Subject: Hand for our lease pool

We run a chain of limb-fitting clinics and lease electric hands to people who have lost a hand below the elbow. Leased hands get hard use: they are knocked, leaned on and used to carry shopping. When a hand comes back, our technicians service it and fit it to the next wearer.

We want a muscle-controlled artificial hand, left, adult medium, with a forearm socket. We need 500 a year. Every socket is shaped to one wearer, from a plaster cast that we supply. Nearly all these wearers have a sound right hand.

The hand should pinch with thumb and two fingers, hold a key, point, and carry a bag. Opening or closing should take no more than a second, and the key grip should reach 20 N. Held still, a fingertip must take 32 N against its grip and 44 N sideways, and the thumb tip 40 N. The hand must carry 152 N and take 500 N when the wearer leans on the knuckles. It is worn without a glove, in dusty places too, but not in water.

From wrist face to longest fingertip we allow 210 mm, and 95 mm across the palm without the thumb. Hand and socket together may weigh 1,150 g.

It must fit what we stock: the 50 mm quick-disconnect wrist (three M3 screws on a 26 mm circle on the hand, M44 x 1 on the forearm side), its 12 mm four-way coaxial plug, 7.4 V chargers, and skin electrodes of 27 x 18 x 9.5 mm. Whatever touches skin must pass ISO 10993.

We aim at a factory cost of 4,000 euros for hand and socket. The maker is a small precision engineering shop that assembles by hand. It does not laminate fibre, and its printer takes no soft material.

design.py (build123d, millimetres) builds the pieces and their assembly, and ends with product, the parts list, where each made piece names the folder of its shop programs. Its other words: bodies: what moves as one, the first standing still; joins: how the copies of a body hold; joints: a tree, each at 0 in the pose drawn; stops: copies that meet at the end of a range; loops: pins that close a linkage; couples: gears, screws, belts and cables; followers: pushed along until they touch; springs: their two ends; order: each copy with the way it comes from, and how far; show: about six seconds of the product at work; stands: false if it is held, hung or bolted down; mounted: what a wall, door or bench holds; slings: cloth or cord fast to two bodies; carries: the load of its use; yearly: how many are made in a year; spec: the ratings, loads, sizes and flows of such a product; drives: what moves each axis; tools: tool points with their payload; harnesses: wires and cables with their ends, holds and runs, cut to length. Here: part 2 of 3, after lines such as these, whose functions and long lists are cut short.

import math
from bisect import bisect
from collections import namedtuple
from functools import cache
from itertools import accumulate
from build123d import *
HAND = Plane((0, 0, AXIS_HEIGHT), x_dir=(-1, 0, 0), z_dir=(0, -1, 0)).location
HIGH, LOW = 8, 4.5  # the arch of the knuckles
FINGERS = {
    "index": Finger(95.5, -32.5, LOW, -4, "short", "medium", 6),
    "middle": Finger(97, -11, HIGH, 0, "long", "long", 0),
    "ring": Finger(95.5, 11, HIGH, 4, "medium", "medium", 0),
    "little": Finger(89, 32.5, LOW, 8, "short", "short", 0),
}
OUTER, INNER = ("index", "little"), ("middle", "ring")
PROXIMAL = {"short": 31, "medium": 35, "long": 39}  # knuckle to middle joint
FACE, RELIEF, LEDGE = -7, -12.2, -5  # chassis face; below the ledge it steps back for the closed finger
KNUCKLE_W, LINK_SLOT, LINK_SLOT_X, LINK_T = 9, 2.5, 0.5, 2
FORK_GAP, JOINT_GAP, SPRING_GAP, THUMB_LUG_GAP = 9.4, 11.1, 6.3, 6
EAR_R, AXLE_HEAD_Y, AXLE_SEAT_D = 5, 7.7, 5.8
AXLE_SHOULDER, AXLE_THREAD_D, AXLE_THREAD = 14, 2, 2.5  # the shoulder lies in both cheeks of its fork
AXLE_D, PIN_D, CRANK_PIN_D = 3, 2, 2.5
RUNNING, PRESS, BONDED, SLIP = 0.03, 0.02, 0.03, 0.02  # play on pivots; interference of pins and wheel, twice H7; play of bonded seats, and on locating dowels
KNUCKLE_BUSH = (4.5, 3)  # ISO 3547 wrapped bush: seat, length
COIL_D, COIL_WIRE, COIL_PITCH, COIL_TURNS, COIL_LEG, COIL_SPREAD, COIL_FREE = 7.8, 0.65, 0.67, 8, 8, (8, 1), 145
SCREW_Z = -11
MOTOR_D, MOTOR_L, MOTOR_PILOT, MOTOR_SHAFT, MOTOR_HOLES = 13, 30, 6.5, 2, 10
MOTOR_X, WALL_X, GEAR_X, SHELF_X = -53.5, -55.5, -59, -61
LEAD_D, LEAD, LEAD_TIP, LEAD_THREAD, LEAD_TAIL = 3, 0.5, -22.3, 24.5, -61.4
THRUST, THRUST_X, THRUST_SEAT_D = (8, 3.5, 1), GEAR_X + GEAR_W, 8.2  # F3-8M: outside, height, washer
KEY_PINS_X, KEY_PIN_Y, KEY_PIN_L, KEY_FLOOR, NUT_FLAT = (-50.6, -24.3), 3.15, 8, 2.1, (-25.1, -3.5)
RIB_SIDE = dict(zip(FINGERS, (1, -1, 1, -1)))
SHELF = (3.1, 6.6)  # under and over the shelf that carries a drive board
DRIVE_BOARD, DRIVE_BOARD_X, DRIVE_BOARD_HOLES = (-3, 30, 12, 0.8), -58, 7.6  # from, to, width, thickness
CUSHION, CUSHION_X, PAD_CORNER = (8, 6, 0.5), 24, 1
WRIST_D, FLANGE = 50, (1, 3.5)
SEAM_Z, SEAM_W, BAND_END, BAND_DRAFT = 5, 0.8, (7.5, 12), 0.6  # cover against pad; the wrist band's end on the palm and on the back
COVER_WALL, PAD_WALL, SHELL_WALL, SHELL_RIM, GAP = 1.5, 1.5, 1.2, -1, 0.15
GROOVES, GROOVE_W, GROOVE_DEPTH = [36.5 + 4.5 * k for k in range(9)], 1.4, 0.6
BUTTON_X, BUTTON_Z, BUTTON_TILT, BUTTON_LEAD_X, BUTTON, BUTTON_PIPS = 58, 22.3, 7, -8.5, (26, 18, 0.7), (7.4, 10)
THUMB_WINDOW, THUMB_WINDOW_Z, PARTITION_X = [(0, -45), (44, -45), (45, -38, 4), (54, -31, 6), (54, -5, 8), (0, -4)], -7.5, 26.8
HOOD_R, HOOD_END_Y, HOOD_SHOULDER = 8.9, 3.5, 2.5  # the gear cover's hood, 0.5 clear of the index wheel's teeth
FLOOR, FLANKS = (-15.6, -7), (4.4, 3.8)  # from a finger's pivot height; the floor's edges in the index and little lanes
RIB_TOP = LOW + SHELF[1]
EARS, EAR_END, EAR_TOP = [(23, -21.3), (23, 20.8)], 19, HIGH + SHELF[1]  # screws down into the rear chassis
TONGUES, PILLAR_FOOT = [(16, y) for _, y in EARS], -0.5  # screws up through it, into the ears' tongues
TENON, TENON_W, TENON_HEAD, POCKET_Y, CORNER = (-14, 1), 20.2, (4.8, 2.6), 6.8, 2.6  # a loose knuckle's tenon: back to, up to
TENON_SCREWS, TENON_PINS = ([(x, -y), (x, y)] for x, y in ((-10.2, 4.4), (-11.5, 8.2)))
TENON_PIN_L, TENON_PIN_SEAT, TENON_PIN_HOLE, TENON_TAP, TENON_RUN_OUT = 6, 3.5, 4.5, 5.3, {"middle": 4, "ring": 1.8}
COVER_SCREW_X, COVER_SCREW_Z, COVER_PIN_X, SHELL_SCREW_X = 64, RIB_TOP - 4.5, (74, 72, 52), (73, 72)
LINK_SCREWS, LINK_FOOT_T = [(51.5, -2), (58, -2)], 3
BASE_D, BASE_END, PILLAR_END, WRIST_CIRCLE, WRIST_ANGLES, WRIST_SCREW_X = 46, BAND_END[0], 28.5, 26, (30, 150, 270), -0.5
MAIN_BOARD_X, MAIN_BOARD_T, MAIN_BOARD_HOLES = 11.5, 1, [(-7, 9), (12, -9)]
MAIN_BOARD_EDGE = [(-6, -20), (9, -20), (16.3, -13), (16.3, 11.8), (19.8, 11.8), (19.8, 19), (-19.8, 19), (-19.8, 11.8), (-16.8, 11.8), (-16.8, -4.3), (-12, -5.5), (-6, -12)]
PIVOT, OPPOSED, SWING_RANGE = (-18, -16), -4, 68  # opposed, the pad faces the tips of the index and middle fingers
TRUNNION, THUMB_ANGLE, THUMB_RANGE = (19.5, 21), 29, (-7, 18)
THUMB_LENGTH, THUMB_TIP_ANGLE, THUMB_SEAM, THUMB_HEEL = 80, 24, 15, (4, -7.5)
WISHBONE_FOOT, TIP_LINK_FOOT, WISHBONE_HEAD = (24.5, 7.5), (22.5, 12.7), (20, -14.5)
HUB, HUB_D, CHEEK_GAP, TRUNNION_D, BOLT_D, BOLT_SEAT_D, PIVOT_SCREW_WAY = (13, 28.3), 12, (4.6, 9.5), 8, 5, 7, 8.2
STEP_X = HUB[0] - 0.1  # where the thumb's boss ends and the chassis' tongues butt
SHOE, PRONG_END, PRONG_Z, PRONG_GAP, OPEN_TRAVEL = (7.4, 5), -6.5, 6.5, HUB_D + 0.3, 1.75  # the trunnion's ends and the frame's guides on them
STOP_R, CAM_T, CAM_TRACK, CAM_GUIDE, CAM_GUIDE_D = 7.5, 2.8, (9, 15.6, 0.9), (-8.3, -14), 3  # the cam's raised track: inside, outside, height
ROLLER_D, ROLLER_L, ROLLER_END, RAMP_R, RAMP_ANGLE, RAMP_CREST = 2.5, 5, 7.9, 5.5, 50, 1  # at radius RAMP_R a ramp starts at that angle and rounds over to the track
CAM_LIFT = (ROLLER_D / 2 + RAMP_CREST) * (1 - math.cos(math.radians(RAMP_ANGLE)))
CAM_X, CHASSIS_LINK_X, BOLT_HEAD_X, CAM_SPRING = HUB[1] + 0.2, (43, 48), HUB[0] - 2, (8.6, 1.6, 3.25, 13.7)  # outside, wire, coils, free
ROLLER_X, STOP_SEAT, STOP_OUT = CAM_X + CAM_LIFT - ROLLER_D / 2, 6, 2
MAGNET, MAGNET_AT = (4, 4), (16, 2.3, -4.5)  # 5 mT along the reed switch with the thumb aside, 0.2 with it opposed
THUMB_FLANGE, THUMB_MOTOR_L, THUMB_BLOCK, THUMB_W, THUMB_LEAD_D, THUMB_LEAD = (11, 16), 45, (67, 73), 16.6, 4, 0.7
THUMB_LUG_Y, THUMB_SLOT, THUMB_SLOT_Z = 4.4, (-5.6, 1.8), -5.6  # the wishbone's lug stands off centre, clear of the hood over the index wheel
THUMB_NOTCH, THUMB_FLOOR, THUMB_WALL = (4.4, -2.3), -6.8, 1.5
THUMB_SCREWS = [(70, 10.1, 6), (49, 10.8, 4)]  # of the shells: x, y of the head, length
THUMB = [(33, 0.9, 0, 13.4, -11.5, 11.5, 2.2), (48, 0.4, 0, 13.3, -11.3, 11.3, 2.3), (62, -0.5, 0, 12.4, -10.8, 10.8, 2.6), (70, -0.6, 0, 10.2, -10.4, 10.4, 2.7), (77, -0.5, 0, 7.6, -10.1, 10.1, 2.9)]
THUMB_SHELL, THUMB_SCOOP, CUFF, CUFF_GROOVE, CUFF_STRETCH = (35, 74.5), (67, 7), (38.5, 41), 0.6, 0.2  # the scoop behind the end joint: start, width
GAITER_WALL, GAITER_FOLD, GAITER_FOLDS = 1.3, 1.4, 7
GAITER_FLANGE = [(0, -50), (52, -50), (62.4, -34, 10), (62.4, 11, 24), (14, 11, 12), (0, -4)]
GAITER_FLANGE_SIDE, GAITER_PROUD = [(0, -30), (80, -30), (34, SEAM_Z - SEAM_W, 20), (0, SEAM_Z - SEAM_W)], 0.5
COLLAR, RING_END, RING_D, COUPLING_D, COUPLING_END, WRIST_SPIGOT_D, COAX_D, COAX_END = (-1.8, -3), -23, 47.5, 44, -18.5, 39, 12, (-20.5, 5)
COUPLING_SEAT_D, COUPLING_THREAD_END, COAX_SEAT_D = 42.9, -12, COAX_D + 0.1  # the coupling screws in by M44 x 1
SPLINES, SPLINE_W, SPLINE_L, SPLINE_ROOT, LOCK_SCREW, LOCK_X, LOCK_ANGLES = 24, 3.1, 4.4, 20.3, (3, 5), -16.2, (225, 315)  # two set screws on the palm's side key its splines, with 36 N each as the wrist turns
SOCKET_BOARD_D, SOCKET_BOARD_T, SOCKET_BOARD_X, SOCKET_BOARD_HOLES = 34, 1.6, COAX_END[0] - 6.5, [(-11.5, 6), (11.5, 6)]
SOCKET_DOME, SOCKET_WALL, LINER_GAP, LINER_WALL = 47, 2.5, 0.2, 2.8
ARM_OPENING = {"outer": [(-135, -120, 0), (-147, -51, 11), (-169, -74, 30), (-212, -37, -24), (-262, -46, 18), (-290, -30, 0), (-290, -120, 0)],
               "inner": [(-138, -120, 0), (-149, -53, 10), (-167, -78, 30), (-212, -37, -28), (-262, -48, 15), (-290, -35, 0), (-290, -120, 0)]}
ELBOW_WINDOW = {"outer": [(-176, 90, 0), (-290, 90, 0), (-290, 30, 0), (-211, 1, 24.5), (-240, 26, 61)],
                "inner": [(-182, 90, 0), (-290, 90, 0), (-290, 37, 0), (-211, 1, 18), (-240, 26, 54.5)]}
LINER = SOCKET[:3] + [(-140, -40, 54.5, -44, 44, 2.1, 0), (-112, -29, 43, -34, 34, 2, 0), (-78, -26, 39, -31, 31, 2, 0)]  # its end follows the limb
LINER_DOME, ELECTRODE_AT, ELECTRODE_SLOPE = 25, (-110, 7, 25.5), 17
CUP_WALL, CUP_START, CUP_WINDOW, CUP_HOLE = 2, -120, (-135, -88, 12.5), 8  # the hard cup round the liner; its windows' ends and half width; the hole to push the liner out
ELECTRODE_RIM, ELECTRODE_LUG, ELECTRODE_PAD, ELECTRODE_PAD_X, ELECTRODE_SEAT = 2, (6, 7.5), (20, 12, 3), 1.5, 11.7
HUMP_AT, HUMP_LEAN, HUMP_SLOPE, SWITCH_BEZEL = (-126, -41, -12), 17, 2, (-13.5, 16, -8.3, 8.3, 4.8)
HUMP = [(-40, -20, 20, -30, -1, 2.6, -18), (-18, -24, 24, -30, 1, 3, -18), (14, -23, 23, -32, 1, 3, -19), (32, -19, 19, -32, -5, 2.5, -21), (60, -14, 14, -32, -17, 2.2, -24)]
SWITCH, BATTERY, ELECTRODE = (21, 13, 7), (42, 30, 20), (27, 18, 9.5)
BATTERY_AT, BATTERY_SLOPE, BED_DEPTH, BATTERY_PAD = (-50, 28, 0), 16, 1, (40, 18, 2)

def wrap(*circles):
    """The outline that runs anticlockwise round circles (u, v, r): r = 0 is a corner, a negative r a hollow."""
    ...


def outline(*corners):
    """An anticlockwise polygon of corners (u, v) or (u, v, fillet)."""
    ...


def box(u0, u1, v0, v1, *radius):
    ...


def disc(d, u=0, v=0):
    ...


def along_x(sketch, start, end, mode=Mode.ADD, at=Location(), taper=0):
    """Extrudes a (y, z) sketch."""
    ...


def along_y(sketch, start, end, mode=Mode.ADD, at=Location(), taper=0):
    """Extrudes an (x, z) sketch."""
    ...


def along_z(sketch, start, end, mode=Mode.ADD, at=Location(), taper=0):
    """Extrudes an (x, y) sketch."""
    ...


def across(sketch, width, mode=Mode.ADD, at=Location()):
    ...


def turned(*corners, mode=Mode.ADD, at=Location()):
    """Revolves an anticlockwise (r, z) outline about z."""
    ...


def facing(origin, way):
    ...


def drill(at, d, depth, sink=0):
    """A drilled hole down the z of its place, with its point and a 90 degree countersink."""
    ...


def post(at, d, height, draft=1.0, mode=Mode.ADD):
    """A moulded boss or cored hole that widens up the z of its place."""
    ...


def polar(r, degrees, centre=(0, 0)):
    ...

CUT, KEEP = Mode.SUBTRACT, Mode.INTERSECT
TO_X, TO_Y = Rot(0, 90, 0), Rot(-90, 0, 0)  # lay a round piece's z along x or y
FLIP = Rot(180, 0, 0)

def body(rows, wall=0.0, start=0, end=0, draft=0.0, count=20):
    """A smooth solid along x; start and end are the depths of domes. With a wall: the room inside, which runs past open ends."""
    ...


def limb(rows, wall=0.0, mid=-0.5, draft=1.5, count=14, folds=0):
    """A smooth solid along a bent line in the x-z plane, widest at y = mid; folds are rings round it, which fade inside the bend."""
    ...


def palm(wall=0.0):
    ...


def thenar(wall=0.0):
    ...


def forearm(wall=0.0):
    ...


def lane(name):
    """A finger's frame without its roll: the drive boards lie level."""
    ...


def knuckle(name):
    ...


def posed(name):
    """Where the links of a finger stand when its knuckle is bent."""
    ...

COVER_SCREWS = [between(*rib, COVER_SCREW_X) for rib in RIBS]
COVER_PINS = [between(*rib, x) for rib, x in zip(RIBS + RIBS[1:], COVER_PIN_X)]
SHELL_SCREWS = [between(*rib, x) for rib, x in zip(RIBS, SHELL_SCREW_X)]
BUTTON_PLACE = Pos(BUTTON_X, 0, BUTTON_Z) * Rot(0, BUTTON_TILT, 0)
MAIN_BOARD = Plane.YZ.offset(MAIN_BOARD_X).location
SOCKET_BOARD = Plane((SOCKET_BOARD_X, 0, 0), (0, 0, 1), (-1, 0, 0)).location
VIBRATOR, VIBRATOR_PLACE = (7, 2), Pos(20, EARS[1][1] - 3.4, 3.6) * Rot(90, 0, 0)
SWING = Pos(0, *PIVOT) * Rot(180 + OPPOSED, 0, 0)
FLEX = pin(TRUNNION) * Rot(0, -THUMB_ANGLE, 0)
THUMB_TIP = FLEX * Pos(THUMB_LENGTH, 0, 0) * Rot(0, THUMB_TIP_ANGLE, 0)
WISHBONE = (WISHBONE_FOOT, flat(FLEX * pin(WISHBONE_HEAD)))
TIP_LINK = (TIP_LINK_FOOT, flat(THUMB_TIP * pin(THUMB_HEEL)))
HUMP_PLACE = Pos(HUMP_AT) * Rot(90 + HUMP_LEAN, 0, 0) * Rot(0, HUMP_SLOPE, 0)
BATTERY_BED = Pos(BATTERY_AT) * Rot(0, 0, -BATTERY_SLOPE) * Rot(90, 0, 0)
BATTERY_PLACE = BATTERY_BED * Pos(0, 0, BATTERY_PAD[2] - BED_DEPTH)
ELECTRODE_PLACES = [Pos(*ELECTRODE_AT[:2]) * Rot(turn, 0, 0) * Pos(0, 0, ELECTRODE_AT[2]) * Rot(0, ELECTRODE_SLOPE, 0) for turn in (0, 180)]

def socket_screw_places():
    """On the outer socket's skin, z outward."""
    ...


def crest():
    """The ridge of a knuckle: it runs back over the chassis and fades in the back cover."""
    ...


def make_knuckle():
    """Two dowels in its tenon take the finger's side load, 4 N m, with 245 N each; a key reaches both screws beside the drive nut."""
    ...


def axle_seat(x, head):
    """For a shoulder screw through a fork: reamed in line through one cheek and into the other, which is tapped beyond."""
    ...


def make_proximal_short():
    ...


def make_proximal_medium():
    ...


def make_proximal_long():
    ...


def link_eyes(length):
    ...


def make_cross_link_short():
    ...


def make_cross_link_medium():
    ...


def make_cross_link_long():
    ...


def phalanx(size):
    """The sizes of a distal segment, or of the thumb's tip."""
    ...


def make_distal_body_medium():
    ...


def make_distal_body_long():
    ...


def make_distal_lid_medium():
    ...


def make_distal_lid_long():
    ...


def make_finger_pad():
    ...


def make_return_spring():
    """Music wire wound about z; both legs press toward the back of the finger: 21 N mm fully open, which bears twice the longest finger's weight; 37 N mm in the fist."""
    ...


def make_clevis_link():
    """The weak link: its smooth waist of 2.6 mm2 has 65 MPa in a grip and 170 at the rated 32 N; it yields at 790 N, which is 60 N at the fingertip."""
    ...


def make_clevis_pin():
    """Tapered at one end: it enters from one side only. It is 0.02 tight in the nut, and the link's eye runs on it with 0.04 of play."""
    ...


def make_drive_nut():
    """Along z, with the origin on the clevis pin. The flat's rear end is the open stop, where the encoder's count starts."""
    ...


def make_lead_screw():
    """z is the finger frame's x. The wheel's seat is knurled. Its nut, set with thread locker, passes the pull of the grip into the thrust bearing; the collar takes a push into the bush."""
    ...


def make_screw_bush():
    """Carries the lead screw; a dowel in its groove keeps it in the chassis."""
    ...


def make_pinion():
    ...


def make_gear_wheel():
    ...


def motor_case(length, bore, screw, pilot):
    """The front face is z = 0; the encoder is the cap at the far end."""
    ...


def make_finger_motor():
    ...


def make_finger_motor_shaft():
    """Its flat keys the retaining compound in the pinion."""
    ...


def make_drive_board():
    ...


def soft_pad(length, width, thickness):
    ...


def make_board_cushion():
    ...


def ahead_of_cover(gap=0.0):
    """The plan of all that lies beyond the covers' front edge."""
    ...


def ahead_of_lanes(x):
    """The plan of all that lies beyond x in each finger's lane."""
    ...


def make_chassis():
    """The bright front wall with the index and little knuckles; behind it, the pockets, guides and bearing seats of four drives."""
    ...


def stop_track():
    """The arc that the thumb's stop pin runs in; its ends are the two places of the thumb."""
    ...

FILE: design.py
def make_rear_chassis():
    """Wrist plate, two pillars for the chassis, posts for the main board and the thumb's boss"""
    with BuildPart() as part:
        along_x(disc(BASE_D), FLANGE[1], BASE_END)
        for _, y in EARS:
            along_x(box(y - 3.4, y + 3.4, PILLAR_FOOT, RIB_TOP, 0.8), BASE_END, PILLAR_END)
            along_x(box(y - 4, y + 4, LOW + SHELF[0], 20), STEP_X, PILLAR_END, CUT)
        for spot in MAIN_BOARD_HOLES:
            along_x(disc(4.6, *spot), BASE_END, MAIN_BOARD_X)
            along_x(disc(2, *spot), 0, MAIN_BOARD_X, CUT)
        along_x(wrap((*PIVOT, 4.8), *((*polar(STOP_R, 90 + OPPOSED - turn, PIVOT), 3.1) for turn in (SWING_RANGE, SWING_RANGE / 2, 0))), BASE_END, STEP_X)
        along_x(stop_track(), 0, HUB[0], CUT)
        along_x(disc(BOLT_SEAT_D, *PIVOT), BOLT_HEAD_X, STEP_X, CUT)
        along_x(disc(PIVOT_SCREW_WAY, *PIVOT), 0, BASE_END, CUT)
        drill(facing((BASE_END, *PIVOT), (-1, 0, 0)), 3.2, 5, sink=6.8)
        along_x(disc(COAX_SEAT_D), 0, BASE_END, CUT)
        for angle in WRIST_ANGLES:  # the quick-disconnect wrist's three M3 screws
            along_x(disc(3, *polar(WRIST_CIRCLE / 2, angle)), 0, BASE_END, CUT)
        for spot in EARS:
            along_z(disc(3, *spot), -2, 10, CUT)
        for spot in TONGUES:
            along_z(disc(3.2, *spot), -2, 10, CUT)
    return part.part


def make_main_board():
    with BuildPart() as part:
        along_z(outline(*((*corner, 1) for corner in MAIN_BOARD_EDGE)), 0, MAIN_BOARD_T)
        with Locations(MAIN_BOARD_HOLES):
            Hole(1.1)
    return part.part


def make_back_cover():
    with BuildPart() as part:
        add(palm())
        for name in FINGERS:
            add(knuckle(name) * crest())
        across(outline((BAND_END[1], SEAM_Z), (100, SEAM_Z), (100, 40), (BAND_END[1] + BAND_DRAFT, 40)), 100, KEEP)
        along_z(ahead_of_cover(GAP), 0, 40, CUT)
        add(palm(COVER_WALL), mode=CUT)
        along_z(button_oval(0.2), 0, 5, CUT, BUTTON_PLACE)
        along_z(box(-2.5, 1, -2.5, 2.5, 1), 15, 30, CUT, Pos(BUTTON_X + BUTTON_LEAD_X, 0))  # for the button's lead
        add(cover_posts())
    return part.part


def button_oval(room=0.0):
    return Face(Wire([Edge.make_ellipse(BUTTON[0] / 2 + room, BUTTON[1] / 2 + room)]))


def cover_posts():
    """Two screw bosses and three locating pins, which stand on the chassis' ribs"""
    with BuildPart() as posts:
        for spot in COVER_SCREWS:
            post(Pos(*spot, RIB_TOP), 4.2, 16)
            post(Pos(*spot, RIB_TOP + 8.5) * FLIP, 1.5, 8.5, draft=0.6, mode=CUT)
        for spot in COVER_PINS:
            post(Pos(*spot, RIB_TOP), 2.8, 16)
            post(Pos(*spot, RIB_TOP - 2.5), 1.8, 2.5)
        add(palm(COVER_WALL - 0.4), mode=KEEP)
    return posts.part


def make_button():
    with BuildPart() as part:
        along_z(button_oval(), 0, BUTTON[2])
        turned((0, 0.2), (6, 0.2), (6, BUTTON[2]), (5.4, BUTTON[2] + 0.5), (4.8, BUTTON[2] + 0.2), (0, BUTTON[2] + 0.6))
        with Locations((0, 0, BUTTON[2])), PolarLocations(*BUTTON_PIPS):
            Cone(0.8, 0.3, 0.6)
    return part.part


def gaiter_seat():
    """The side of the palm that the gaiter's flange covers."""
    with BuildPart() as seat:
        along_z(outline(*GAITER_FLANGE), -30, SEAM_Z)
        across(outline(*GAITER_FLANGE_SIDE), 100, KEEP)
    return seat.part


def make_wrist_band():
    with BuildPart() as rebate:
        add(gaiter_seat())
        add(palm(GROOVE_DEPTH), mode=CUT)
    with BuildPart() as room:
        add(palm(COVER_WALL))
        along_x(box(-50, 50, -40, 40), 0, BAND_END[0], CUT)
        along_x(disc(BASE_D), 0, BAND_END[1] + 1)
    with BuildPart() as part:
        add(palm())
        across(outline((0, -40), (BAND_END[0], -40), (BAND_END[0], SEAM_Z), (BAND_END[1], SEAM_Z), (BAND_END[1] + BAND_DRAFT, 40), (0, 40)), 100, KEEP)
        add(room.part, mode=CUT)
        add(rebate.part, mode=CUT)
    return part.part


SHELL_SCREW_Z = -14.1


def thumb_window():
    with BuildPart() as window:
        along_z(outline(*THUMB_WINDOW), -50, THUMB_WINDOW_Z)
    return window.part


INDEX_WHEEL, HOOD_TOP = knuckle("index") * Pos(0, 0, SCREW_Z) * TO_X, THUMB_WINDOW_Z - LOW


def hood_block():
    """The outside of the hood that stands in the thumb's window, round the index wheel."""
    front, outside = WALL_X + SHELL_WALL, HOOD_R + SHELL_WALL
    with BuildPart() as hood:
        turned((0, SHELF_X), (outside, SHELF_X), (outside, front + 0.1, 1.9), (0, front + 0.1), at=INDEX_WHEEL)
        along_z(box(SHELF_X, front + 1, -14, 0), HOOD_TOP, HOOD_TOP - HOOD_SHOULDER, at=lane("index"))
        along_z(box(GEAR_X - 0.1, front, -13, HOOD_END_Y), HOOD_TOP, HOOD_TOP - outside, KEEP, lane("index"), taper=0.6)
    return hood.part


def make_gear_cover():
    """The rigid shell under the palm pad. Its partition keeps the wires out of the gears, and its hood the rubber; the hood's end wall bears on the chassis"""
    with BuildPart() as wheel_room:
        along_z(disc(2 * HOOD_R), SHELF_X, WALL_X + 1, at=INDEX_WHEEL)
        along_z(box(SHELF_X - 1, WALL_X, -20, 20), HOOD_TOP + 1, HOOD_TOP - 10, KEEP, lane("index"), taper=0.6)
    with BuildPart() as hood:
        add(hood_block())
        add(wheel_room.part, mode=CUT)
        along_x(outline((-FLANKS[0], FLOOR[0]), (10, FLOOR[0]), (10, 0), (-FLANKS[0] - 0.2, 0)), GEAR_X, MOTOR_X, CUT, lane("index"))
    with BuildPart() as room:
        add(palm(PAD_WALL + SHELL_WALL))
        add(thumb_window())
        add(hood.part, mode=CUT)
        along_z(box(PARTITION_X - 0.5, PARTITION_X + 0.5, -2, 45), -3, -26, CUT, taper=-0.6)
        for spot in SHELL_SCREWS:
            post(Pos(*spot, LOW + FLOOR[0]) * FLIP, 6, 6, mode=CUT)
    with BuildPart() as part:
        add(palm(PAD_WALL))
        along_z(box(BAND_END[0] + GAP, 100, -50, 50), -40, SHELL_RIM, KEEP)
        along_z(ahead_of_lanes(RELIEF - 0.4), -40, 10, CUT)
        add(room.part, mode=CUT)
        for spot in SHELL_SCREWS:
            turned((0, -4), (1.1, -4), (1.1, -1.15), (2.25, 0), (2.3, 2), (0, 2), mode=CUT, at=Pos(*spot, SHELL_SCREW_Z) * FLIP)
        for spot in COVER_SCREWS:
            along_z(disc(4.4, *spot), -20, LOW + FLOOR[0], CUT)
    return part.part


def make_palm_pad():
    with BuildPart() as grooves:
        for x in GROOVES:
            along_z(box(x, x + GROOVE_W, -50, 50), -30, -2.5)
        along_z(box(0, 90, -50, 50), SEAM_Z - SEAM_W, SEAM_Z + 1)
        add(gaiter_seat())
        add(palm(GROOVE_DEPTH), mode=CUT)
    with BuildPart() as part:
        add(palm())
        add(palm(PAD_WALL), mode=CUT)
        along_z(box(BAND_END[0], 100, -50, 50), -40, SEAM_Z, KEEP)
        along_z(ahead_of_cover(GAP), SHELL_RIM, 10, CUT)
        along_z(ahead_of_lanes(RELIEF - 0.4), -40, 10, CUT)
        add(grooves.part, mode=CUT)
        add(thenar(GAITER_WALL), mode=CUT)
        for spot in COVER_SCREWS + SHELL_SCREWS:  # a driver pushes through these
            along_z(disc(2.5, *spot), -20, LOW + FLOOR[0], CUT)
        along_x(outline((0, 0), (-36, -12.3), (-14.5, -36)), 0, 12, CUT)  # blunts the two tips under the gaiter
    return part.part


def make_gaiter():
    """Its flange is bonded flat, 10 to 14 wide on the two sides that the swing pulls at; the bead in its cuff snaps into the thumb's groove."""
    with BuildPart() as bore:
        add(thenar(GAITER_WALL))
        along_x(disc(36), CUFF[0], CUFF[1] + 2, CUT, SWING * FLEX)
    with BuildPart() as part:
        add(palm(-GAITER_PROUD))
        add(gaiter_seat(), mode=KEEP)
        add(thenar())
        add(bore.part, mode=CUT)
        add(palm(GROOVE_DEPTH), mode=CUT)
        add(SWING * FLEX * limb(THUMB, CUFF_GROOVE + CUFF_STRETCH), mode=CUT)
    return part.part


# ---------------------------------------------------------------- thumb
def make_thumb_bracket():
    """Swings on the pivot bolt; its tail carries the stop pin and the magnet, its front face the cam's two rollers."""
    r, bed = HUB_D / 2, (ROLLER_D + BONDED) / 2
    with BuildPart() as part:
        along_x(wrap((0, -STOP_R, 2.6), (0, 0, r), (r, 30, 0), (-r, 30, 0), (0, 0, r)), *HUB)
        across(wrap((HUB[0], -12, 0), (HUB[1], -12, 0), (HUB[1] - 8, 12, 8), (*TRUNNION, TRUNNION[0] - HUB[0])), 20, KEEP)
        across(box(0, 40, CHEEK_GAP[1], 40), CHEEK_GAP[0], CUT)
        for d, spot in ((TRUNNION_D, TRUNNION), (CRANK_PIN_D - PRESS, WISHBONE_FOOT), (CRANK_PIN_D - PRESS, TIP_LINK_FOOT)):
            across(disc(d, *spot), 20, CUT)
        along_x(disc(BOLT_D), 0, 40, CUT)
        drill(facing((HUB[0], 0, -STOP_R), (-1, 0, 0)), CRANK_PIN_D - PRESS, STOP_SEAT + 1)
        turned((0, -ROLLER_END - bed), (bed, -ROLLER_END - bed, bed - 0.1), (bed, ROLLER_END + bed, bed - 0.1), (0, ROLLER_END + bed), mode=CUT, at=Pos(ROLLER_X, 0))
        along_x(box(-bed, bed, -ROLLER_END - bed, ROLLER_END + bed, bed - 0.1), ROLLER_X, HUB[1], CUT)
        along_y(disc(MAGNET[0] + 0.1), 0, r, CUT, Pos(MAGNET_AT))
    return part.part


def make_chassis_link():
    """Ties the pivot bolt's far end to the chassis and seats the cam's spring"""
    top, y = HIGH + FLOOR[0], LINK_SCREWS[0][1]
    with BuildPart() as part:
        along_x(wrap((*PIVOT, 4.4), (*CAM_GUIDE, 3.2), (y + 3.5, top - LINK_FOOT_T, 0), (y + 3.5, top, 0), (-11, top, 0), (-16.5, -8.6, -3)), *CHASSIS_LINK_X)
        along_x(box(y - 3.5, y + 3.5, top - LINK_FOOT_T, top), CHASSIS_LINK_X[1], LINK_SCREWS[1][0] + 3.5)
        along_x(disc(4, *PIVOT), *CHASSIS_LINK_X, CUT)
        along_x(disc(CAM_GUIDE_D - PRESS, *CAM_GUIDE), *CHASSIS_LINK_X, CUT)
        for spot in LINK_SCREWS:
            along_z(disc(3.2, *spot), top - LINK_FOOT_T, top, CUT)
    return part.part


LOCK_NUT = (4, 7, 2)  # ISO 4035: thread, across flats, height
BOLT_END, BOLT_SLOT, BOLT_TAP = CHASSIS_LINK_X[1] + LOCK_NUT[2] + 0.7, (1, BOLT_HEAD_X + 0.8), 7.6
BOLT_R, BOLT_HEAD_R = (BOLT_D - RUNNING) / 2, (BOLT_SEAT_D - RUNNING) / 2
BOLT = [(1.5, BOLT_END), (2, BOLT_END - 0.5), (2, CHASSIS_LINK_X[0] - 2), (BOLT_R, CHASSIS_LINK_X[0] - 2.5), (BOLT_R, HUB[0]), (BOLT_HEAD_R, HUB[0]), (BOLT_HEAD_R, BOLT_HEAD_X + 0.3), (BOLT_HEAD_R - 0.3, BOLT_HEAD_X)]


def make_pivot_bolt():
    """z is the hand's x. Screwed into the chassis link, it draws bracket, cam and spring together as one unit; its head is the pilot in the rear chassis"""
    with BuildPart() as part:
        turned((0, BOLT_HEAD_X), *BOLT[::-1], (0, BOLT_END))
        drill(Pos(0, 0, BOLT_HEAD_X) * FLIP, 2.5, BOLT_TAP + 1.5, sink=3.4)
        along_z(disc(3), BOLT_HEAD_X, BOLT_HEAD_X + BOLT_TAP, CUT)
        across(box(-5, 5, 0, BOLT_SLOT[1]), BOLT_SLOT[0], CUT)
    return part.part


CAM_NOTCHES = [angle + OPPOSED - turn for angle in (90, 270) for turn in (0, SWING_RANGE)]


def ramp(slope):
    """How far a roller has turned from its notch (radians) and how deep its axis lies in the cam, where the ramp has that slope at RAMP_R."""
    path, steepest, slope = ROLLER_D / 2 + RAMP_CREST, math.radians(RAMP_ANGLE), math.radians(slope)
    return path * (math.sin(steepest) - math.sin(slope)) / RAMP_R, RAMP_CREST - path * math.cos(slope)


def notch_section(r):
    """What a roller sweeps at radius r as it climbs out to either side, so that it bears along a line."""
    flank = []
    for k in range(5):
        slope = RAMP_ANGLE * (1 - k / 4.6)
        turn, depth = ramp(slope)
        lean = math.atan(math.tan(math.radians(slope)) * RAMP_R * math.cos(turn) / r)
        flank.append((r * math.tan(turn) + ROLLER_D / 2 * math.sin(lean) / math.cos(turn), depth + ROLLER_D / 2 * math.cos(lean)))
    flank.append((flank[-1][0] + 0.1 * r, -0.05))
    right, left = ([(side * u, v) for u, v in flank] for side in (1, -1))
    edges = [Edge.make_spline([Vector(p) for p in points], parameters=list(range(6))) for points in (left, right)]
    return Plane.YZ.offset(r) * Face(Wire([Edge.make_three_point_arc(left[0], (0, CAM_LIFT), right[0]), edges[1], Edge.make_line(right[-1], left[-1]), edges[0]]))


def make_thumb_cam():
    """A hardened, greased face cam: the bracket's two rollers drop into its notches at both ends of the swing. It holds 0.8 N m, 1 N m with friction"""
    inside, outside, height = CAM_TRACK
    with BuildPart() as part:
        along_z(wrap((*PIVOT, outside / 2), (*CAM_GUIDE, 3.2)), height, CAM_T)
        along_z(disc(outside, *PIVOT) - disc(inside, *PIVOT), 0, height)
        for angle in CAM_NOTCHES:
            loft([Pos(PIVOT) * Rot(0, 0, angle) * notch_section(r) for r in (inside / 2 - 0.25, RAMP_R, 6.75, outside / 2 + 0.2)], mode=CUT)
        with Locations(PIVOT):
            Hole(BOLT_D / 2 + 0.05)
        with Locations(CAM_GUIDE):
            Hole(CAM_GUIDE_D / 2 + 0.05)
    return part.part


def make_cam_spring():
    outer, wire, *_ = CAM_SPRING
    with BuildPart() as part:
        along_z(disc(outer), 0, CHASSIS_LINK_X[0] - CAM_X - CAM_T)
        Hole(outer / 2 - wire)
    return part.part


BARREL_R = TRUNNION_D / 2 - RUNNING


def make_trunnion_nut():
    """A barrel along z with the lead screw's M4 across it; the frame slides on the shoes at its ends"""
    with BuildPart() as part:
        Cylinder(BARREL_R, HUB_D)
        with BuildSketch():
            SlotOverall(*SHOE)
        extrude(amount=THUMB_W / 2, both=True)
        along_x(disc(THUMB_LEAD_D), -5, 5, CUT)
    return part.part


WISHBONE_W = HUB_D + 4.3


def wishbone_casting():
    length, inner = math.dist(*WISHBONE), WISHBONE_W / 2 - 2
    left, right = ([(-3, side * inner), (-3, side * (inner + 2)), (11.6, side * (inner + 2), corner), (11.6, y - side * 0.15, 0.8), (length + 3, y - side * 0.15)] for side, y, corner in zip((-1, 1), THUMB_SLOT, (1.5, 3)))
    with BuildPart() as part:
        along_z(outline(*left, *right[::-1], (8.3, inner, 1.5), (8.3, -inner, 1.5)), -3, 3)
        across(wrap((0, 0, 2.4), (length, 0, 2.4)), 20, KEEP)
    return part.part


def make_wishbone():
    """Turns the lead screw's travel into flexion, and takes the thumb's side loads"""
    with BuildPart() as part:
        add(wishbone_casting())
        for x in (0, math.dist(*WISHBONE)):
            across(disc(CRANK_PIN_D + RUNNING, x), 20, CUT)
    return part.part


TIP_LINK_T = 3


def make_tip_link():
    """Runs along the thumb's inner side and bends its tip."""
    length = math.dist(*TIP_LINK)
    with BuildPart() as part:
        along_z(wrap((0, 0, 2.4), (6, -7.6, -6), (length - 6, -7.6, -6), (length, 0, 2.4), (length - 6, 7.6, -6), (6, 7.6, -6)), 0, TIP_LINK_T)
        link_eyes(length)
    return part.part


THUMB_RAIL, MOTOR_SCREW_WAY, MOTOR_SCREW_X = 3.5, 4.2, THUMB_FLANGE[0] + 2
THUMB_BOARD = Pos(sum(THUMB_FLANGE) / 2, 0, MOTOR_D / 2 + CUSHION[2])


def make_thumb_frame():
    """Motor flange, two rails, the fork of the end joint, and a lug for the wishbone.
    Two slotted guides pass the grip's cross force to the trunnion, so that the lead screw only pushes; their slots' ends are the open stop, where the encoder's count starts."""
    rear, face = THUMB_FLANGE
    with BuildPart() as part:
        across(wrap((PRONG_END + 2, 2 - PRONG_Z, 2), (face, -PRONG_Z, 0), (face, -THUMB_RAIL, 0), (THUMB_BLOCK[1], -THUMB_RAIL - 4, -4), (THUMB_LENGTH, 0, EAR_R - 0.2), (THUMB_BLOCK[1], THUMB_RAIL + 4, -4),
                    (face, THUMB_RAIL, 0), (face, THUMB_BOARD.position.Z, 0), (rear, THUMB_BOARD.position.Z, 0), (PRONG_END + 2, PRONG_Z - 3, 2)), THUMB_W)
        along_z(box(-20, rear, -PRONG_GAP / 2, PRONG_GAP / 2, 1.6), -10, 10, CUT)
        across(wrap(*((x, 0, SHOE[1] / 2 + RUNNING) for x in (-20, (SHOE[0] - SHOE[1]) / 2 + OPEN_TRAVEL - RUNNING))), 20, CUT)
        along_y(wrap((rear, 0, 0), (rear, -7, 0), (*WISHBONE_HEAD, 2.9), (24, -THUMB_RAIL - 2.1, -2.1), (26, -THUMB_RAIL, 0)), -THUMB_W / 2, THUMB_LUG_Y)
        along_y(box(0, 30, -20, THUMB_SLOT_Z), *THUMB_SLOT, CUT)
        along_z(box(face, THUMB_BLOCK[0], -6.7, 6.7, 1.6), THUMB_FLOOR, 10, CUT)
        along_z(box(THUMB_BLOCK[1], 100, -FORK_GAP / 2, FORK_GAP / 2, 1.6), -10, 10, CUT)
        across(box(0, face + 1, THUMB_NOTCH[1], 10), THUMB_NOTCH[0], CUT)
        across(disc(CRANK_PIN_D - PRESS, *WISHBONE_HEAD), 20, CUT)
        for x, *_ in THUMB_SCREWS:
            across(disc(2, x), 20, CUT)
        axle_seat(THUMB_LENGTH, THUMB_W / 2)
        for side in (-1, 1):
            along_x(disc(MOTOR_SCREW_WAY, side * MOTOR_HOLES / 2), 0, MOTOR_SCREW_X, CUT)
            along_x(disc(2.2, side * MOTOR_HOLES / 2), MOTOR_SCREW_X, face + 0.5, CUT)
            drill(THUMB_BOARD * Pos(0, side * DRIVE_BOARD_HOLES / 2), 1.6, 4.3)
    return part.part


def make_thumb_motor():
    with BuildPart() as part:
        add(motor_case(THUMB_MOTOR_L, THUMB_LEAD_D + 0.04, 2, pilot=False))
        turned((5.1, 0), (7, 0), (7, 1.2), mode=CUT)
    return part.part


THUMB_LEAD_L = 24


def make_thumb_lead_screw():
    r = THUMB_LEAD_D / 2
    with BuildPart() as part:
        turned((0, -THUMB_LEAD_L), (r - 0.5, -THUMB_LEAD_L), (r, 0.5 - THUMB_LEAD_L), (r, 9.95), (0, 9.95))
    return part.part


def shell_gaps():
    """The slot for the tip link, and the scoop behind the end joint."""
    start, width = THUMB_SCOOP
    with BuildPart() as gaps:
        along_y(box(58, 80, -20, -4), -1, TIP_LINK_T / 2 + 0.6)
        along_z(wrap((start + width / 2, 0, width / 2), (THUMB_LENGTH, 0, width / 2)), 4, 20)
    return gaps.part


def make_thumb_shell_outer():
    """The half that faces away from the palm's middle; its groove takes the gaiter's cuff."""
    with BuildPart() as groove:
        along_z(outline((CUFF[0] - 0.1, -0.3), (CUFF[1] + 0.1, -0.3), (CUFF[1] + 0.4, 15), (CUFF[0] - 0.4, 15)), -20, 20)
        add(limb(THUMB, CUFF_GROOVE), mode=CUT)
    with BuildPart() as room:
        add(limb(THUMB, THUMB_WALL))
        for x, *_ in THUMB_SCREWS:
            post(Pos(x, THUMB_W / 2) * TO_Y, 5.6, 4, mode=CUT)
        along_x(outline((6.8, -5.2), (13, -5.4), (13, 5.4), (6.8, 5.2), (6.8, THUMB_RAIL + 0.1), (THUMB_W / 2, THUMB_RAIL + 0.05), (THUMB_W / 2, -THUMB_RAIL - 0.05), (6.8, -THUMB_RAIL - 0.1)), 39, 40.2, CUT)
    with BuildPart() as part:
        add(limb(THUMB))
        along_z(box(*THUMB_SHELL, 0, 20), -20, 20, KEEP)
        add(room.part, mode=CUT)
        add(shell_gaps(), mode=CUT)
        add(groove.part, mode=CUT)
        for x, y, _ in THUMB_SCREWS:
            turned((0, -3), (1.1, -3), (1.1, -1.15), (2.25, 0), (2.3, 2), (0, 2), mode=CUT, at=Pos(x, y) * TO_Y)
    return part.part


def make_thumb_shell_inner():
    with BuildPart() as part:
        add(make_thumb_shell_outer())
        mirror(about=Plane.XZ, mode=Mode.REPLACE)
    return part.part


# ---------------------------------------------------------------- wrist; z is the hand's x
WRIST_BALLS, WRIST_BALL_X = 18, -10

def make_wrist_stud():
    """The hand's half of the quick-disconnect coupling, with its locking balls and toothed crown."""
    r, end = WRIST_SPIGOT_D / 2, COUPLING_END + 0.5
    with BuildPart() as part:
        turned((COAX_D / 2 + 0.5, WRIST_SCREW_X), (16.5, WRIST_SCREW_X), (16.5, end), (r - 0.5, end), (r, end + 0.5), (r, -7), (r - 0.6, -7), (r - 0.6, -5), (r, -5), (r, -1), (21.5, -1), (21.5, FLANGE[0]),
               (WRIST_D / 2, FLANGE[0], 0.6), (WRIST_D / 2, FLANGE[1], 0.4), (COAX_D / 2 + 0.5, FLANGE[1]))
        with Locations((0, 0, WRIST_BALL_X)), PolarLocations(r - 0.7, WRIST_BALLS, 10):
            Sphere(1.5, rotation=(0, 0, 180))
        with Locations((0, 0, end)), PolarLocations(18, WRIST_BALLS, 10):
            Box(5, 2.5, 2, mode=CUT)
        for angle in WRIST_ANGLES:
            along_z(disc(3.2, *polar(WRIST_CIRCLE / 2, angle)), -2, 5, CUT)
    return part.part


def make_wrist_coupling():
    """The socket's half: the dark collar and the race that the balls lock into. A pin spanner screws it home on the ring, 0.1 short of the coaxial plug's rim."""
    r, top, pilot = WRIST_SPIGOT_D / 2 + 0.04, FLANGE[0] - 0.1, COUPLING_SEAT_D / 2 - 0.05
    with BuildPart() as part:
        turned((r, COUPLING_END), (pilot - 0.4, COUPLING_END), (pilot, COUPLING_END + 0.8), (pilot, COUPLING_THREAD_END), (COUPLING_D / 2, COUPLING_THREAD_END + 0.6), (COUPLING_D / 2, COLLAR[0]),
               (24.6, COLLAR[0]), (24.6, top), (21.6, top), (21.6, -1.05), (r, -1.05), (r, WRIST_BALL_X + 1.5), (r + 0.8, WRIST_BALL_X + 0.7), (r + 0.8, WRIST_BALL_X - 0.7), (r, WRIST_BALL_X - 1.5))
        with Locations((0, 0, top)), PolarLocations(23.1, 4):
            Hole(0.75, 2)
        with Locations((0, 0, COUPLING_END)), PolarLocations(SPLINE_ROOT + 1, SPLINES):
            Box(2, SPLINE_W, 2 * SPLINE_L, mode=CUT)
    return part.part


RING_GROOVES, RING_GROOVE, RING_BORE, RING_FLANGE, RING_THREAD_END = (-12.5, -21.2), (2, 0.6), 37, 50.8, COUPLING_THREAD_END - 2
PLUG_PEG_D, PLUG_PEG_AT, PLUG_RIM_X = 1.5, (0, 20.2), COUPLING_END - 0.1
LOCK_PLACES = [Rot(0, 0, angle) * Pos(SPLINE_ROOT, 0, LOCK_X) * TO_X for angle in LOCK_ANGLES]


def make_lamination_ring():
    """A 50 mm lamination ring; the grooves key it into the socket, and the hole clocks the coaxial plug."""
    r, seat = RING_D / 2, COUPLING_SEAT_D / 2
    with BuildPart() as part:
        turned((RING_BORE / 2, RING_END), (r - 0.5, RING_END), (r, RING_END + 0.5), (r, COLLAR[1]), (RING_FLANGE / 2, COLLAR[1]), (RING_FLANGE / 2, COLLAR[0]),
               (COUPLING_D / 2, COLLAR[0]), (COUPLING_D / 2, RING_THREAD_END), (seat, RING_THREAD_END), (seat, COAX_END[0]), (RING_BORE / 2, COAX_END[0]))
        for z in RING_GROOVES:
            turned((r - RING_GROOVE[1], z), (r + 1, z), (r + 1, z + RING_GROOVE[0]), (r - RING_GROOVE[1], z + RING_GROOVE[0]), mode=CUT)
        along_z(disc(PLUG_PEG_D, *PLUG_PEG_AT), RING_END, COAX_END[0], CUT)
        for place in LOCK_PLACES:
            along_z(disc(LOCK_SCREW[0]), 0, LOCK_SCREW[1], CUT, place)
    return part.part


def make_coaxial_socket():
    with BuildPart() as part:
        turned((3.03, -16), (COAX_D / 2 + 0.4, -16), (COAX_D / 2 + 0.4, FLANGE[1]), (COAX_D / 2, FLANGE[1]), (COAX_D / 2, COAX_END[1] - 0.3), (COAX_D / 2 - 0.3, COAX_END[1]), (0, COAX_END[1]), (0, -3), (3.03, -3))
    return part.part


def make_coaxial_plug():
    r = COUPLING_SEAT_D / 2 - 0.05
    with BuildPart() as part:
        turned((0, COAX_END[0]), (r - 0.4, COAX_END[0]), (r, COAX_END[0] + 0.4), (r, PLUG_RIM_X), (3, PLUG_RIM_X), (3, -4, 1), (0, -4))
        along_z(disc(PLUG_PEG_D - 0.1, *PLUG_PEG_AT), COAX_END[0] - 2, COAX_END[0])
        for spot in SOCKET_BOARD_HOLES:
            along_z(disc(5, *spot[::-1]), SOCKET_BOARD_X, COAX_END[0])
            along_z(disc(2, *spot[::-1]), SOCKET_BOARD_X, SOCKET_BOARD_X + 5.5, CUT)
    return part.part


def make_socket_board():
    """Takes the socket's three plugs and fuses the electrodes"""
    with BuildPart() as part:
        along_z(disc(SOCKET_BOARD_D), 0, SOCKET_BOARD_T)
        with Locations(SOCKET_BOARD_HOLES):
            Hole(1.1)
    return part.part


# ---------------------------------------------------------------- socket
def trim(shell):
    along_z(wrap(*ARM_OPENING[shell]), -70, 70, CUT)
    along_z(wrap(*ELBOW_WINDOW[shell]), -70, 70, CUT)


def make_outer_socket():
    """A one-off for its wearer, with a double wall: the inner cup bears the liner all over and shuts the limb off from the battery."""
    window_start, window_end, window_half = CUP_WINDOW
    with BuildPart() as cup:
        add(liner(-LINER_GAP - CUP_WALL))
        along_x(box(-70, 70, -70, 70), window_start - 10, CUP_START)
        along_z(box(window_start - 5, window_end, ELECTRODE_AT[1] - window_half, ELECTRODE_AT[1] + window_half, 4), -60, 60, CUT)
        along_x(disc(CUP_HOLE, sum(LINER[-1][1:3]) / 2), window_end, RING_END, CUT)
    with BuildPart() as room:
        add(forearm(SOCKET_WALL))
        along_x(box(-70, 70, -70, 70), window_start, RING_END, KEEP)
        add(cup.part, mode=CUT)
        for place in ELECTRODE_PLACES:  # seats of the electrodes' pads
            along_z(box(-11, 11, -7, 7), ELECTRODE_SEAT, 20, CUT, place * Pos(ELECTRODE_PAD_X, 0))
        along_z(box(-BATTERY[0] / 2, BATTERY[0] / 2, -10, 10), -15, -BED_DEPTH, CUT, BATTERY_BED)  # the battery's bed
    with BuildPart() as part:
        add(forearm())
        add(HUMP_PLACE * body(HUMP, start=12, end=10))
        add(room.part, mode=CUT)
        add(liner(-LINER_GAP), mode=CUT)
        trim("outer")
        along_y(wrap((-172, -31, 0), (-156, -8.5, 16), (-156, 8.5, 16), (-172, 31, 0)), -60, -30, CUT)  # a blunt edge at the elbow's fold
        along_x(disc(RING_D + 0.3), RING_END - 0.5, 0, CUT)
        for place in LOCK_PLACES:
            along_z(disc(LOCK_SCREW[0] + 0.4), 0, 12, CUT, Plane.YZ.location * place)
        along_z(box(-17, 17, -9, 9, 5), 0, 5, CUT, HUMP_PLACE)
        along_z(box(-SWITCH[0] / 2 - 0.2, SWITCH[0] / 2 + 0.2, -SWITCH[1] / 2 - 0.2, SWITCH[1] / 2 + 0.2, 3), -SWITCH[2] - 0.3, 1, CUT, HUMP_PLACE)
        across(outline((-3, -SWITCH[2]), (12, -12), (24, -12), (SWITCH[0] / 2 + 3, -3), (-3, -3)), SWITCH[1], CUT, HUMP_PLACE)  # for the switch's leads
        for place in socket_screw_places():
            along_z(disc(6.4), 0, 3, CUT, place)
            along_z(disc(3.4), -6, 1, CUT, place)
            along_z(disc(SLEEVE_D + 0.6), SLEEVE_SEAT, SLEEVE_SEAT + SLEEVE_L, CUT, place)
    return part.part


@cache
def liner(wall):
    return body(LINER, SOCKET_WALL + LINER_GAP + wall, start=SOCKET_DOME, end=LINER_DOME, count=34)


SLEEVE_SEAT, SLEEVE_L, SLEEVE_D, SLEEVE_FLANGE, SQUEEZE = -4.45, 2.2, 8, 14, 0.3  # under the socket screws' heads; the sleeves seat on the hard shell


def electrode_outline(more):
    return box(-ELECTRODE[0] / 2 - more, ELECTRODE[0] / 2 + more, -ELECTRODE[1] / 2 - more, ELECTRODE[1] / 2 + more, 3 + more)


def make_inner_socket():
    """A one-off with no cut tool: silicone packed round the plaster cast of the limb, in a plaster flask.
    The former cannot release draped polyethylene from the hollows over the elbow"""
    with BuildPart() as part:
        add(liner(0))
        for place in ELECTRODE_PLACES:
            along_z(electrode_outline(ELECTRODE_RIM), 0, ELECTRODE_LUG[0], at=place)
        add(liner(LINER_WALL), mode=CUT)
        trim("inner")
        for place in ELECTRODE_PLACES:
            along_z(electrode_outline(-SQUEEZE), -3, 9, CUT, place)
        for place in socket_screw_places():
            along_z(disc(SLEEVE_FLANGE + 0.4), SLEEVE_SEAT - 4, SLEEVE_SEAT - SQUEEZE, CUT, place)
            along_z(disc(SLEEVE_D), -8, 0, CUT, place)
    return part.part


def block(size, radius):
    with BuildPart() as part:
        along_z(box(-size[0] / 2, size[0] / 2, -size[1] / 2, size[1] / 2, radius), 0, size[2])
        fillet(part.edges().filter_by(Plane.XY), 0.8)
    return part.part


def make_battery():
    return block(BATTERY, 2)


def make_battery_pad():
    return soft_pad(*BATTERY_PAD)


def make_electrode_pad():
    """Squeezed by a quarter, it presses an electrode toward the skin with about 10 N"""
    return soft_pad(*ELECTRODE_PAD)


def make_electrode():
    """Its two lugs rest on the liner's collar."""
    with BuildPart() as part:
        add(block(ELECTRODE, 3))
        along_z(box(-ELECTRODE[0] / 2 - ELECTRODE_RIM, ELECTRODE[0] / 2 + ELECTRODE_RIM, -5, 5, 1), *ELECTRODE_LUG)
        with GridLocations(8.5, 0, 3, 1):  # three skin contacts
            Box(4, 12, 1)
    return part.part


def make_power_switch():
    """Switch and charging socket in one flush unit."""
    length, width, depth = SWITCH
    with BuildPart() as part:
        along_z(box(-length / 2, length / 2, -width / 2, width / 2, 3), -depth, 0)
        along_z(box(*SWITCH_BEZEL), 0, 0.8)
        turned((0, 0), (4.5, 0), (4.5, 1.6, 0.6), (0, 1.6), at=Pos(-6, 0))
        along_z(disc(4, 7), -4, 1, CUT)
    return part.part


def make_sleeve_nut():
    with BuildPart() as part:
        turned((1.5, -0.8), (SLEEVE_FLANGE / 2, -0.8, 0.4), (SLEEVE_FLANGE / 2, 0), (SLEEVE_D / 2, 0), (SLEEVE_D / 2, SLEEVE_L - 0.25), (2.1, SLEEVE_L), (1.5, SLEEVE_L))
    return part.part


# ---------------------------------------------------------------- standard parts
@cache
def screw(kind, d, length):
    """ISO 4762 "cap", ISO 7380 "button", ISO 10642 "sunk", ISO 7045 "pan", or "tapping"."""
    r, tip = d / 2, (0.8 * d, 0.4 * d) if kind == "tapping" else (0.12 * d, 0.12 * d)
    cap = {1.6: 1.5, 2: 1.9, 2.5: 2.25, 3: 2.75}.get(d, 0.94 * d)
    head = {"cap": [(r, 0), (cap, 0), (cap, 0.9 * d), (0.92 * cap, d)], "button": [(r, 0), (0.95 * d, 0), (0.95 * d, 0.25), (0.8 * d, 0.33 * d), (0.42 * d, 0.55 * d)], "sunk": [(r, -0.62 * d), (1.12 * d, 0)],
            "pan": [(r, 0), (d, 0), (d, 0.36 * d), (0.6 * d, 0.8 * d)], "tapping": [(r, 0), (cap, 0), (cap, 0.48 * d), (0.65 * d, 0.83 * d)]}[kind]
    top = head[-1][1]
    with BuildPart() as part:
        turned((0, -length), (r - tip[1], -length), (r, tip[0] - length), *head, (0, top))
        with BuildSketch(Plane.XY.offset(top)):
            if kind in ("pan", "tapping"):
                Rectangle(d, 0.22 * d)
                Rectangle(0.22 * d, d)
            else:
                RegularPolygon({1.6: 1.5, 2: 1.5, 2.5: 2, 3: 2.5}[d] / 2 if kind == "cap" else {2: 1.3, 3: 2}[d] / 2, 6, major_radius=False)
        extrude(amount=-0.4 * d, mode=CUT)
    return part.part


def make_lock_screw():
    d, length = LOCK_SCREW
    with BuildPart() as part:
        turned((0, -length), (d / 3, -length), (d / 2, d / 6 - length), (d / 2, 0), (0, 0))
        with BuildSketch():
            RegularPolygon(d / 4, 6, major_radius=False)
        extrude(amount=-2, mode=CUT)
    return part.part


def make_knuckle_screw():
    """Its shoulder carries the finger in double shear; the thread, set with thread locker, only keeps it in."""
    r, tail = (AXLE_D - RUNNING) / 2, AXLE_THREAD_D / 2
    with BuildPart() as part:
        turned((0, -AXLE_SHOULDER - AXLE_THREAD), (tail - 0.2, -AXLE_SHOULDER - AXLE_THREAD), (tail, 0.2 - AXLE_SHOULDER - AXLE_THREAD), (tail, -AXLE_SHOULDER), (r, -AXLE_SHOULDER), (r, 0), (2.7, 0), (2.7, 1.3, 0.6), (0, 1.3))
        with BuildSketch(Plane.XY.offset(1.3)):
            RegularPolygon(1, 6, major_radius=False)
        extrude(amount=-1.2, mode=CUT)
    return part.part


@cache
def dowel(d, length):
    with BuildPart() as part:
        along_z(disc(d), 0, length)
        chamfer(part.edges().filter_by(GeomType.CIRCLE), min(0.1 * d, 0.1 * length))
    return part.part


def make_knuckle_bush():
    """Steel-backed bronze and PTFE, running dry. It bears 1,260 N where a sealed ball cartridge of this size bears 120; the rated side load asks 600."""
    r, length = KNUCKLE_BUSH[0] / 2, KNUCKLE_BUSH[1]
    with BuildPart() as part:
        turned((AXLE_D / 2, 0), (r - 0.2, 0), (r, 0.5), (r, length - 0.5), (r - 0.2, length), (AXLE_D / 2, length))
    return part.part


def make_thrust_washer():
    """The shaft's washer of a thrust bearing, with the caged balls."""
    with BuildPart() as part:
        along_z(disc(THRUST[0] - 0.2), 0, THRUST[1] - THRUST[2])
        Hole(LEAD_D / 2)
    return part.part


def make_thrust_race():
    with BuildPart() as part:
        along_z(disc(THRUST[0]), THRUST[1] - THRUST[2], THRUST[1])
        along_z(disc(LEAD_D + 0.2), 0, THRUST[1], CUT)
    return part.part


@cache
def hex_nut(d, flats, height):
    with BuildPart() as part:
        with BuildSketch():
            RegularPolygon(flats / 2, 6, major_radius=False)
        extrude(amount=height)
        turned((d / 2, 0), (flats / 2, 0), (flats / 2 + 1.2, height / 2), (flats / 2, height), (d / 2, height), mode=KEEP)
    return part.part


# ---------------------------------------------------------------- assembly
POSES = {name: posed(name) for name in FINGERS}
WRIST = HAND * Plane.YZ.location
BRACKET, THUMB_BODY, THUMB_END = HAND * SWING, HAND * SWING * FLEX, HAND * SWING * THUMB_TIP
DRIVE_BOARDS = [p.board for p in POSES.values()] + [THUMB_BODY * THUMB_BOARD]
TIPS = [(POSES[name].distal, phalanx(f.distal)) for name, f in FINGERS.items()] + [(THUMB_END, phalanx("thumb"))]


def centred(length):
    """Lays a piece that stands on z = 0 across a link, about its middle."""
    return Rot(90, 0, 0) * Pos(0, 0, -length / 2)


def spring_place(name):
    return POSES[name].proximal * Pos(PROXIMAL[FINGERS[name].proximal], 0, 0) * Plane((0, 0, 0), (0, 0, 1), (0, 1, 0)).location * Rot(0, 0, COIL_SPREAD[0] + 0.7 * FINGERS[name].bent)


if __name__ == "__main__":
    loose_knuckle, short_proximal, short_link, medium_body, medium_lid = make_knuckle(), make_proximal_short(), make_cross_link_short(), make_distal_body_medium(), make_distal_lid_medium()
    finger_pad, return_spring, clevis_link, clevis_pin, drive_nut = make_finger_pad(), make_return_spring(), make_clevis_link(), make_clevis_pin(), make_drive_nut()
    lead_screw, pinion, gear_wheel, finger_motor, motor_shaft = make_lead_screw(), make_pinion(), make_gear_wheel(), make_finger_motor(), make_finger_motor_shaft()
    drive_board, cushion, knuckle_bush, knuckle_screw = make_drive_board(), make_board_cushion(), make_knuckle_bush(), make_knuckle_screw()
    electrode, electrode_pad, sleeve_nut, lock_screw = make_electrode(), make_electrode_pad(), make_sleeve_nut(), make_lock_screw()
    thrust_washer, thrust_race, screw_bush = make_thrust_washer(), make_thrust_race(), make_screw_bush()
    poses = list(POSES.values())
    key_pins = [POSES[name].base * Pos(0, side * KEY_PIN_Y, SCREW_Z - KEY_PIN_L / 2) for name, side in RIB_SIDE.items()]
    shell_screws = [[THUMB_BODY * Rot(turn, 0, 0) * Pos(x, y) * TO_Y * screw("sunk", 2, length) for turn in (0, 180)] for x, y, length in THUMB_SCREWS]
    assembly = Compound(children=[
        HAND * make_outer_socket(),  # Outer socket-1
        HAND * make_inner_socket(),  # Inner socket-1
        *[HAND * place * screw("button", 3, 5) for place in socket_screw_places()[:3]],  # Socket screw
        *[HAND * place * screw("button", 3, 5) for place in socket_screw_places()[3:]],  # Black socket screw
        *[HAND * place * Pos(0, 0, SLEEVE_SEAT) * sleeve_nut for place in socket_screw_places()],  # Sleeve nut
        *[HAND * place * electrode for place in ELECTRODE_PLACES],  # Electrode
        *[HAND * place * Pos(ELECTRODE_PAD_X, 0, ELECTRODE_SEAT - ELECTRODE_PAD[2]) * electrode_pad for place in ELECTRODE_PLACES],  # Electrode pad
        HAND * BATTERY_PLACE * make_battery(),  # Battery-1
        HAND * BATTERY_PLACE * Pos(0, 0, -BATTERY_PAD[2]) * make_battery_pad(),  # Battery pad-1
        HAND * HUMP_PLACE * make_power_switch(),  # Power switch-1
        WRIST * make_lamination_ring(),  # Lamination ring-1
        WRIST * make_coaxial_plug(),  # Coaxial plug-1
        HAND * SOCKET_BOARD * make_socket_board(),  # Socket board-1
        *[HAND * SOCKET_BOARD * Pos(*spot, SOCKET_BOARD_T) * screw("pan", 2, 6) for spot in SOCKET_BOARD_HOLES],  # Socket board screw
        WRIST * make_coaxial_socket(),  # Coaxial socket-1
        WRIST * make_wrist_coupling(),  # Wrist coupling-1
        *[WRIST * place * Pos(0, 0, LOCK_SCREW[1]) * lock_screw for place in LOCK_PLACES],  # Coupling lock screw
        WRIST * make_wrist_stud(),  # Wrist stud-1
        *[WRIST * Pos(*polar(WRIST_CIRCLE / 2, angle), WRIST_SCREW_X) * FLIP * screw("cap", 3, 8) for angle in WRIST_ANGLES],  # Wrist screw
        HAND * make_rear_chassis(),  # Rear chassis-1
        HAND * make_chassis(),  # Chassis-1
        *[HAND * Pos(*spot, EAR_TOP) * screw("sunk", 3, 12) for spot in EARS],  # Chassis screw
        *[HAND * Pos(*spot, PILLAR_FOOT) * FLIP * screw("cap", 3, 12) for spot in TONGUES],  # Tongue screw
        HAND * make_chassis_link(),  # Chassis link-1
        *[HAND * Pos(*spot, HIGH + FLOOR[0] - LINK_FOOT_T) * FLIP * screw("cap", 3, 10) for spot in LINK_SCREWS],  # Link screw
        HAND * MAIN_BOARD * make_main_board(),  # Main board-1
        *[HAND * MAIN_BOARD * Pos(*spot, MAIN_BOARD_T) * screw("pan", 2, 6) for spot in MAIN_BOARD_HOLES],  # Main board screw
        HAND * VIBRATOR_PLACE * dowel(*VIBRATOR),  # Vibration motor-1
        HAND * make_back_cover(),  # Back cover-1
        HAND * BUTTON_PLACE * make_button(),  # Program button-1
        *[HAND * Pos(*spot, COVER_SCREW_Z) * FLIP * screw("tapping", 2, 10) for spot in COVER_SCREWS],  # Cover screw
        HAND * make_gear_cover(),  # Gear cover-1
        *[HAND * Pos(*spot, SHELL_SCREW_Z) * FLIP * screw("sunk", 2, 8) for spot in SHELL_SCREWS],  # Gear cover screw
        HAND * make_palm_pad(),  # Palm pad-1
        HAND * make_wrist_band(),  # Wrist band-1
        HAND * make_gaiter(),  # Gaiter-1
        *[POSES[name].base * loose_knuckle for name in INNER],  # Knuckle
        *[POSES[name].base * Pos(*spot, LEDGE + TENON_HEAD[1]) * FLIP * screw("cap", 2.5, 8) for name in INNER for spot in TENON_SCREWS],  # Tenon screw
        *[POSES[name].base * Pos(*spot, TENON[1] + TENON_PIN_SEAT - TENON_PIN_L) * dowel(PIN_D, TENON_PIN_L) for name in INNER for spot in TENON_PINS],  # Tenon pin
        *[p.base * Pos(0, side * (KNUCKLE_W - KNUCKLE_BUSH[1]) / 2) * centred(KNUCKLE_BUSH[1]) * knuckle_bush for p in poses for side in (-1, 1)],  # Knuckle bush
        *[place * centred(0) * knuckle_screw for place in [p.proximal * Pos(0, -AXLE_HEAD_Y) for p in poses] + [THUMB_BODY * Pos(THUMB_LENGTH, -THUMB_W / 2)]],  # Knuckle screw
        *[POSES[name].proximal * short_proximal for name in OUTER],  # Proximal short
        POSES["ring"].proximal * make_proximal_medium(),  # Proximal medium-1
        POSES["middle"].proximal * make_proximal_long(),  # Proximal long-1
        *[POSES[name].link * centred(LINK_T) * short_link for name in OUTER],  # Cross link short
        POSES["ring"].link * centred(LINK_T) * make_cross_link_medium(),  # Cross link medium-1
        POSES["middle"].link * centred(LINK_T) * make_cross_link_long(),  # Cross link long-1
        *[POSES[name].distal * medium_body for name in ("index", "ring")],  # Distal body medium
        *[POSES[name].distal * medium_lid for name in ("index", "ring")],  # Distal lid medium
        POSES["middle"].distal * make_distal_body_long(),  # Distal body long-1
        POSES["middle"].distal * make_distal_lid_long(),  # Distal lid long-1
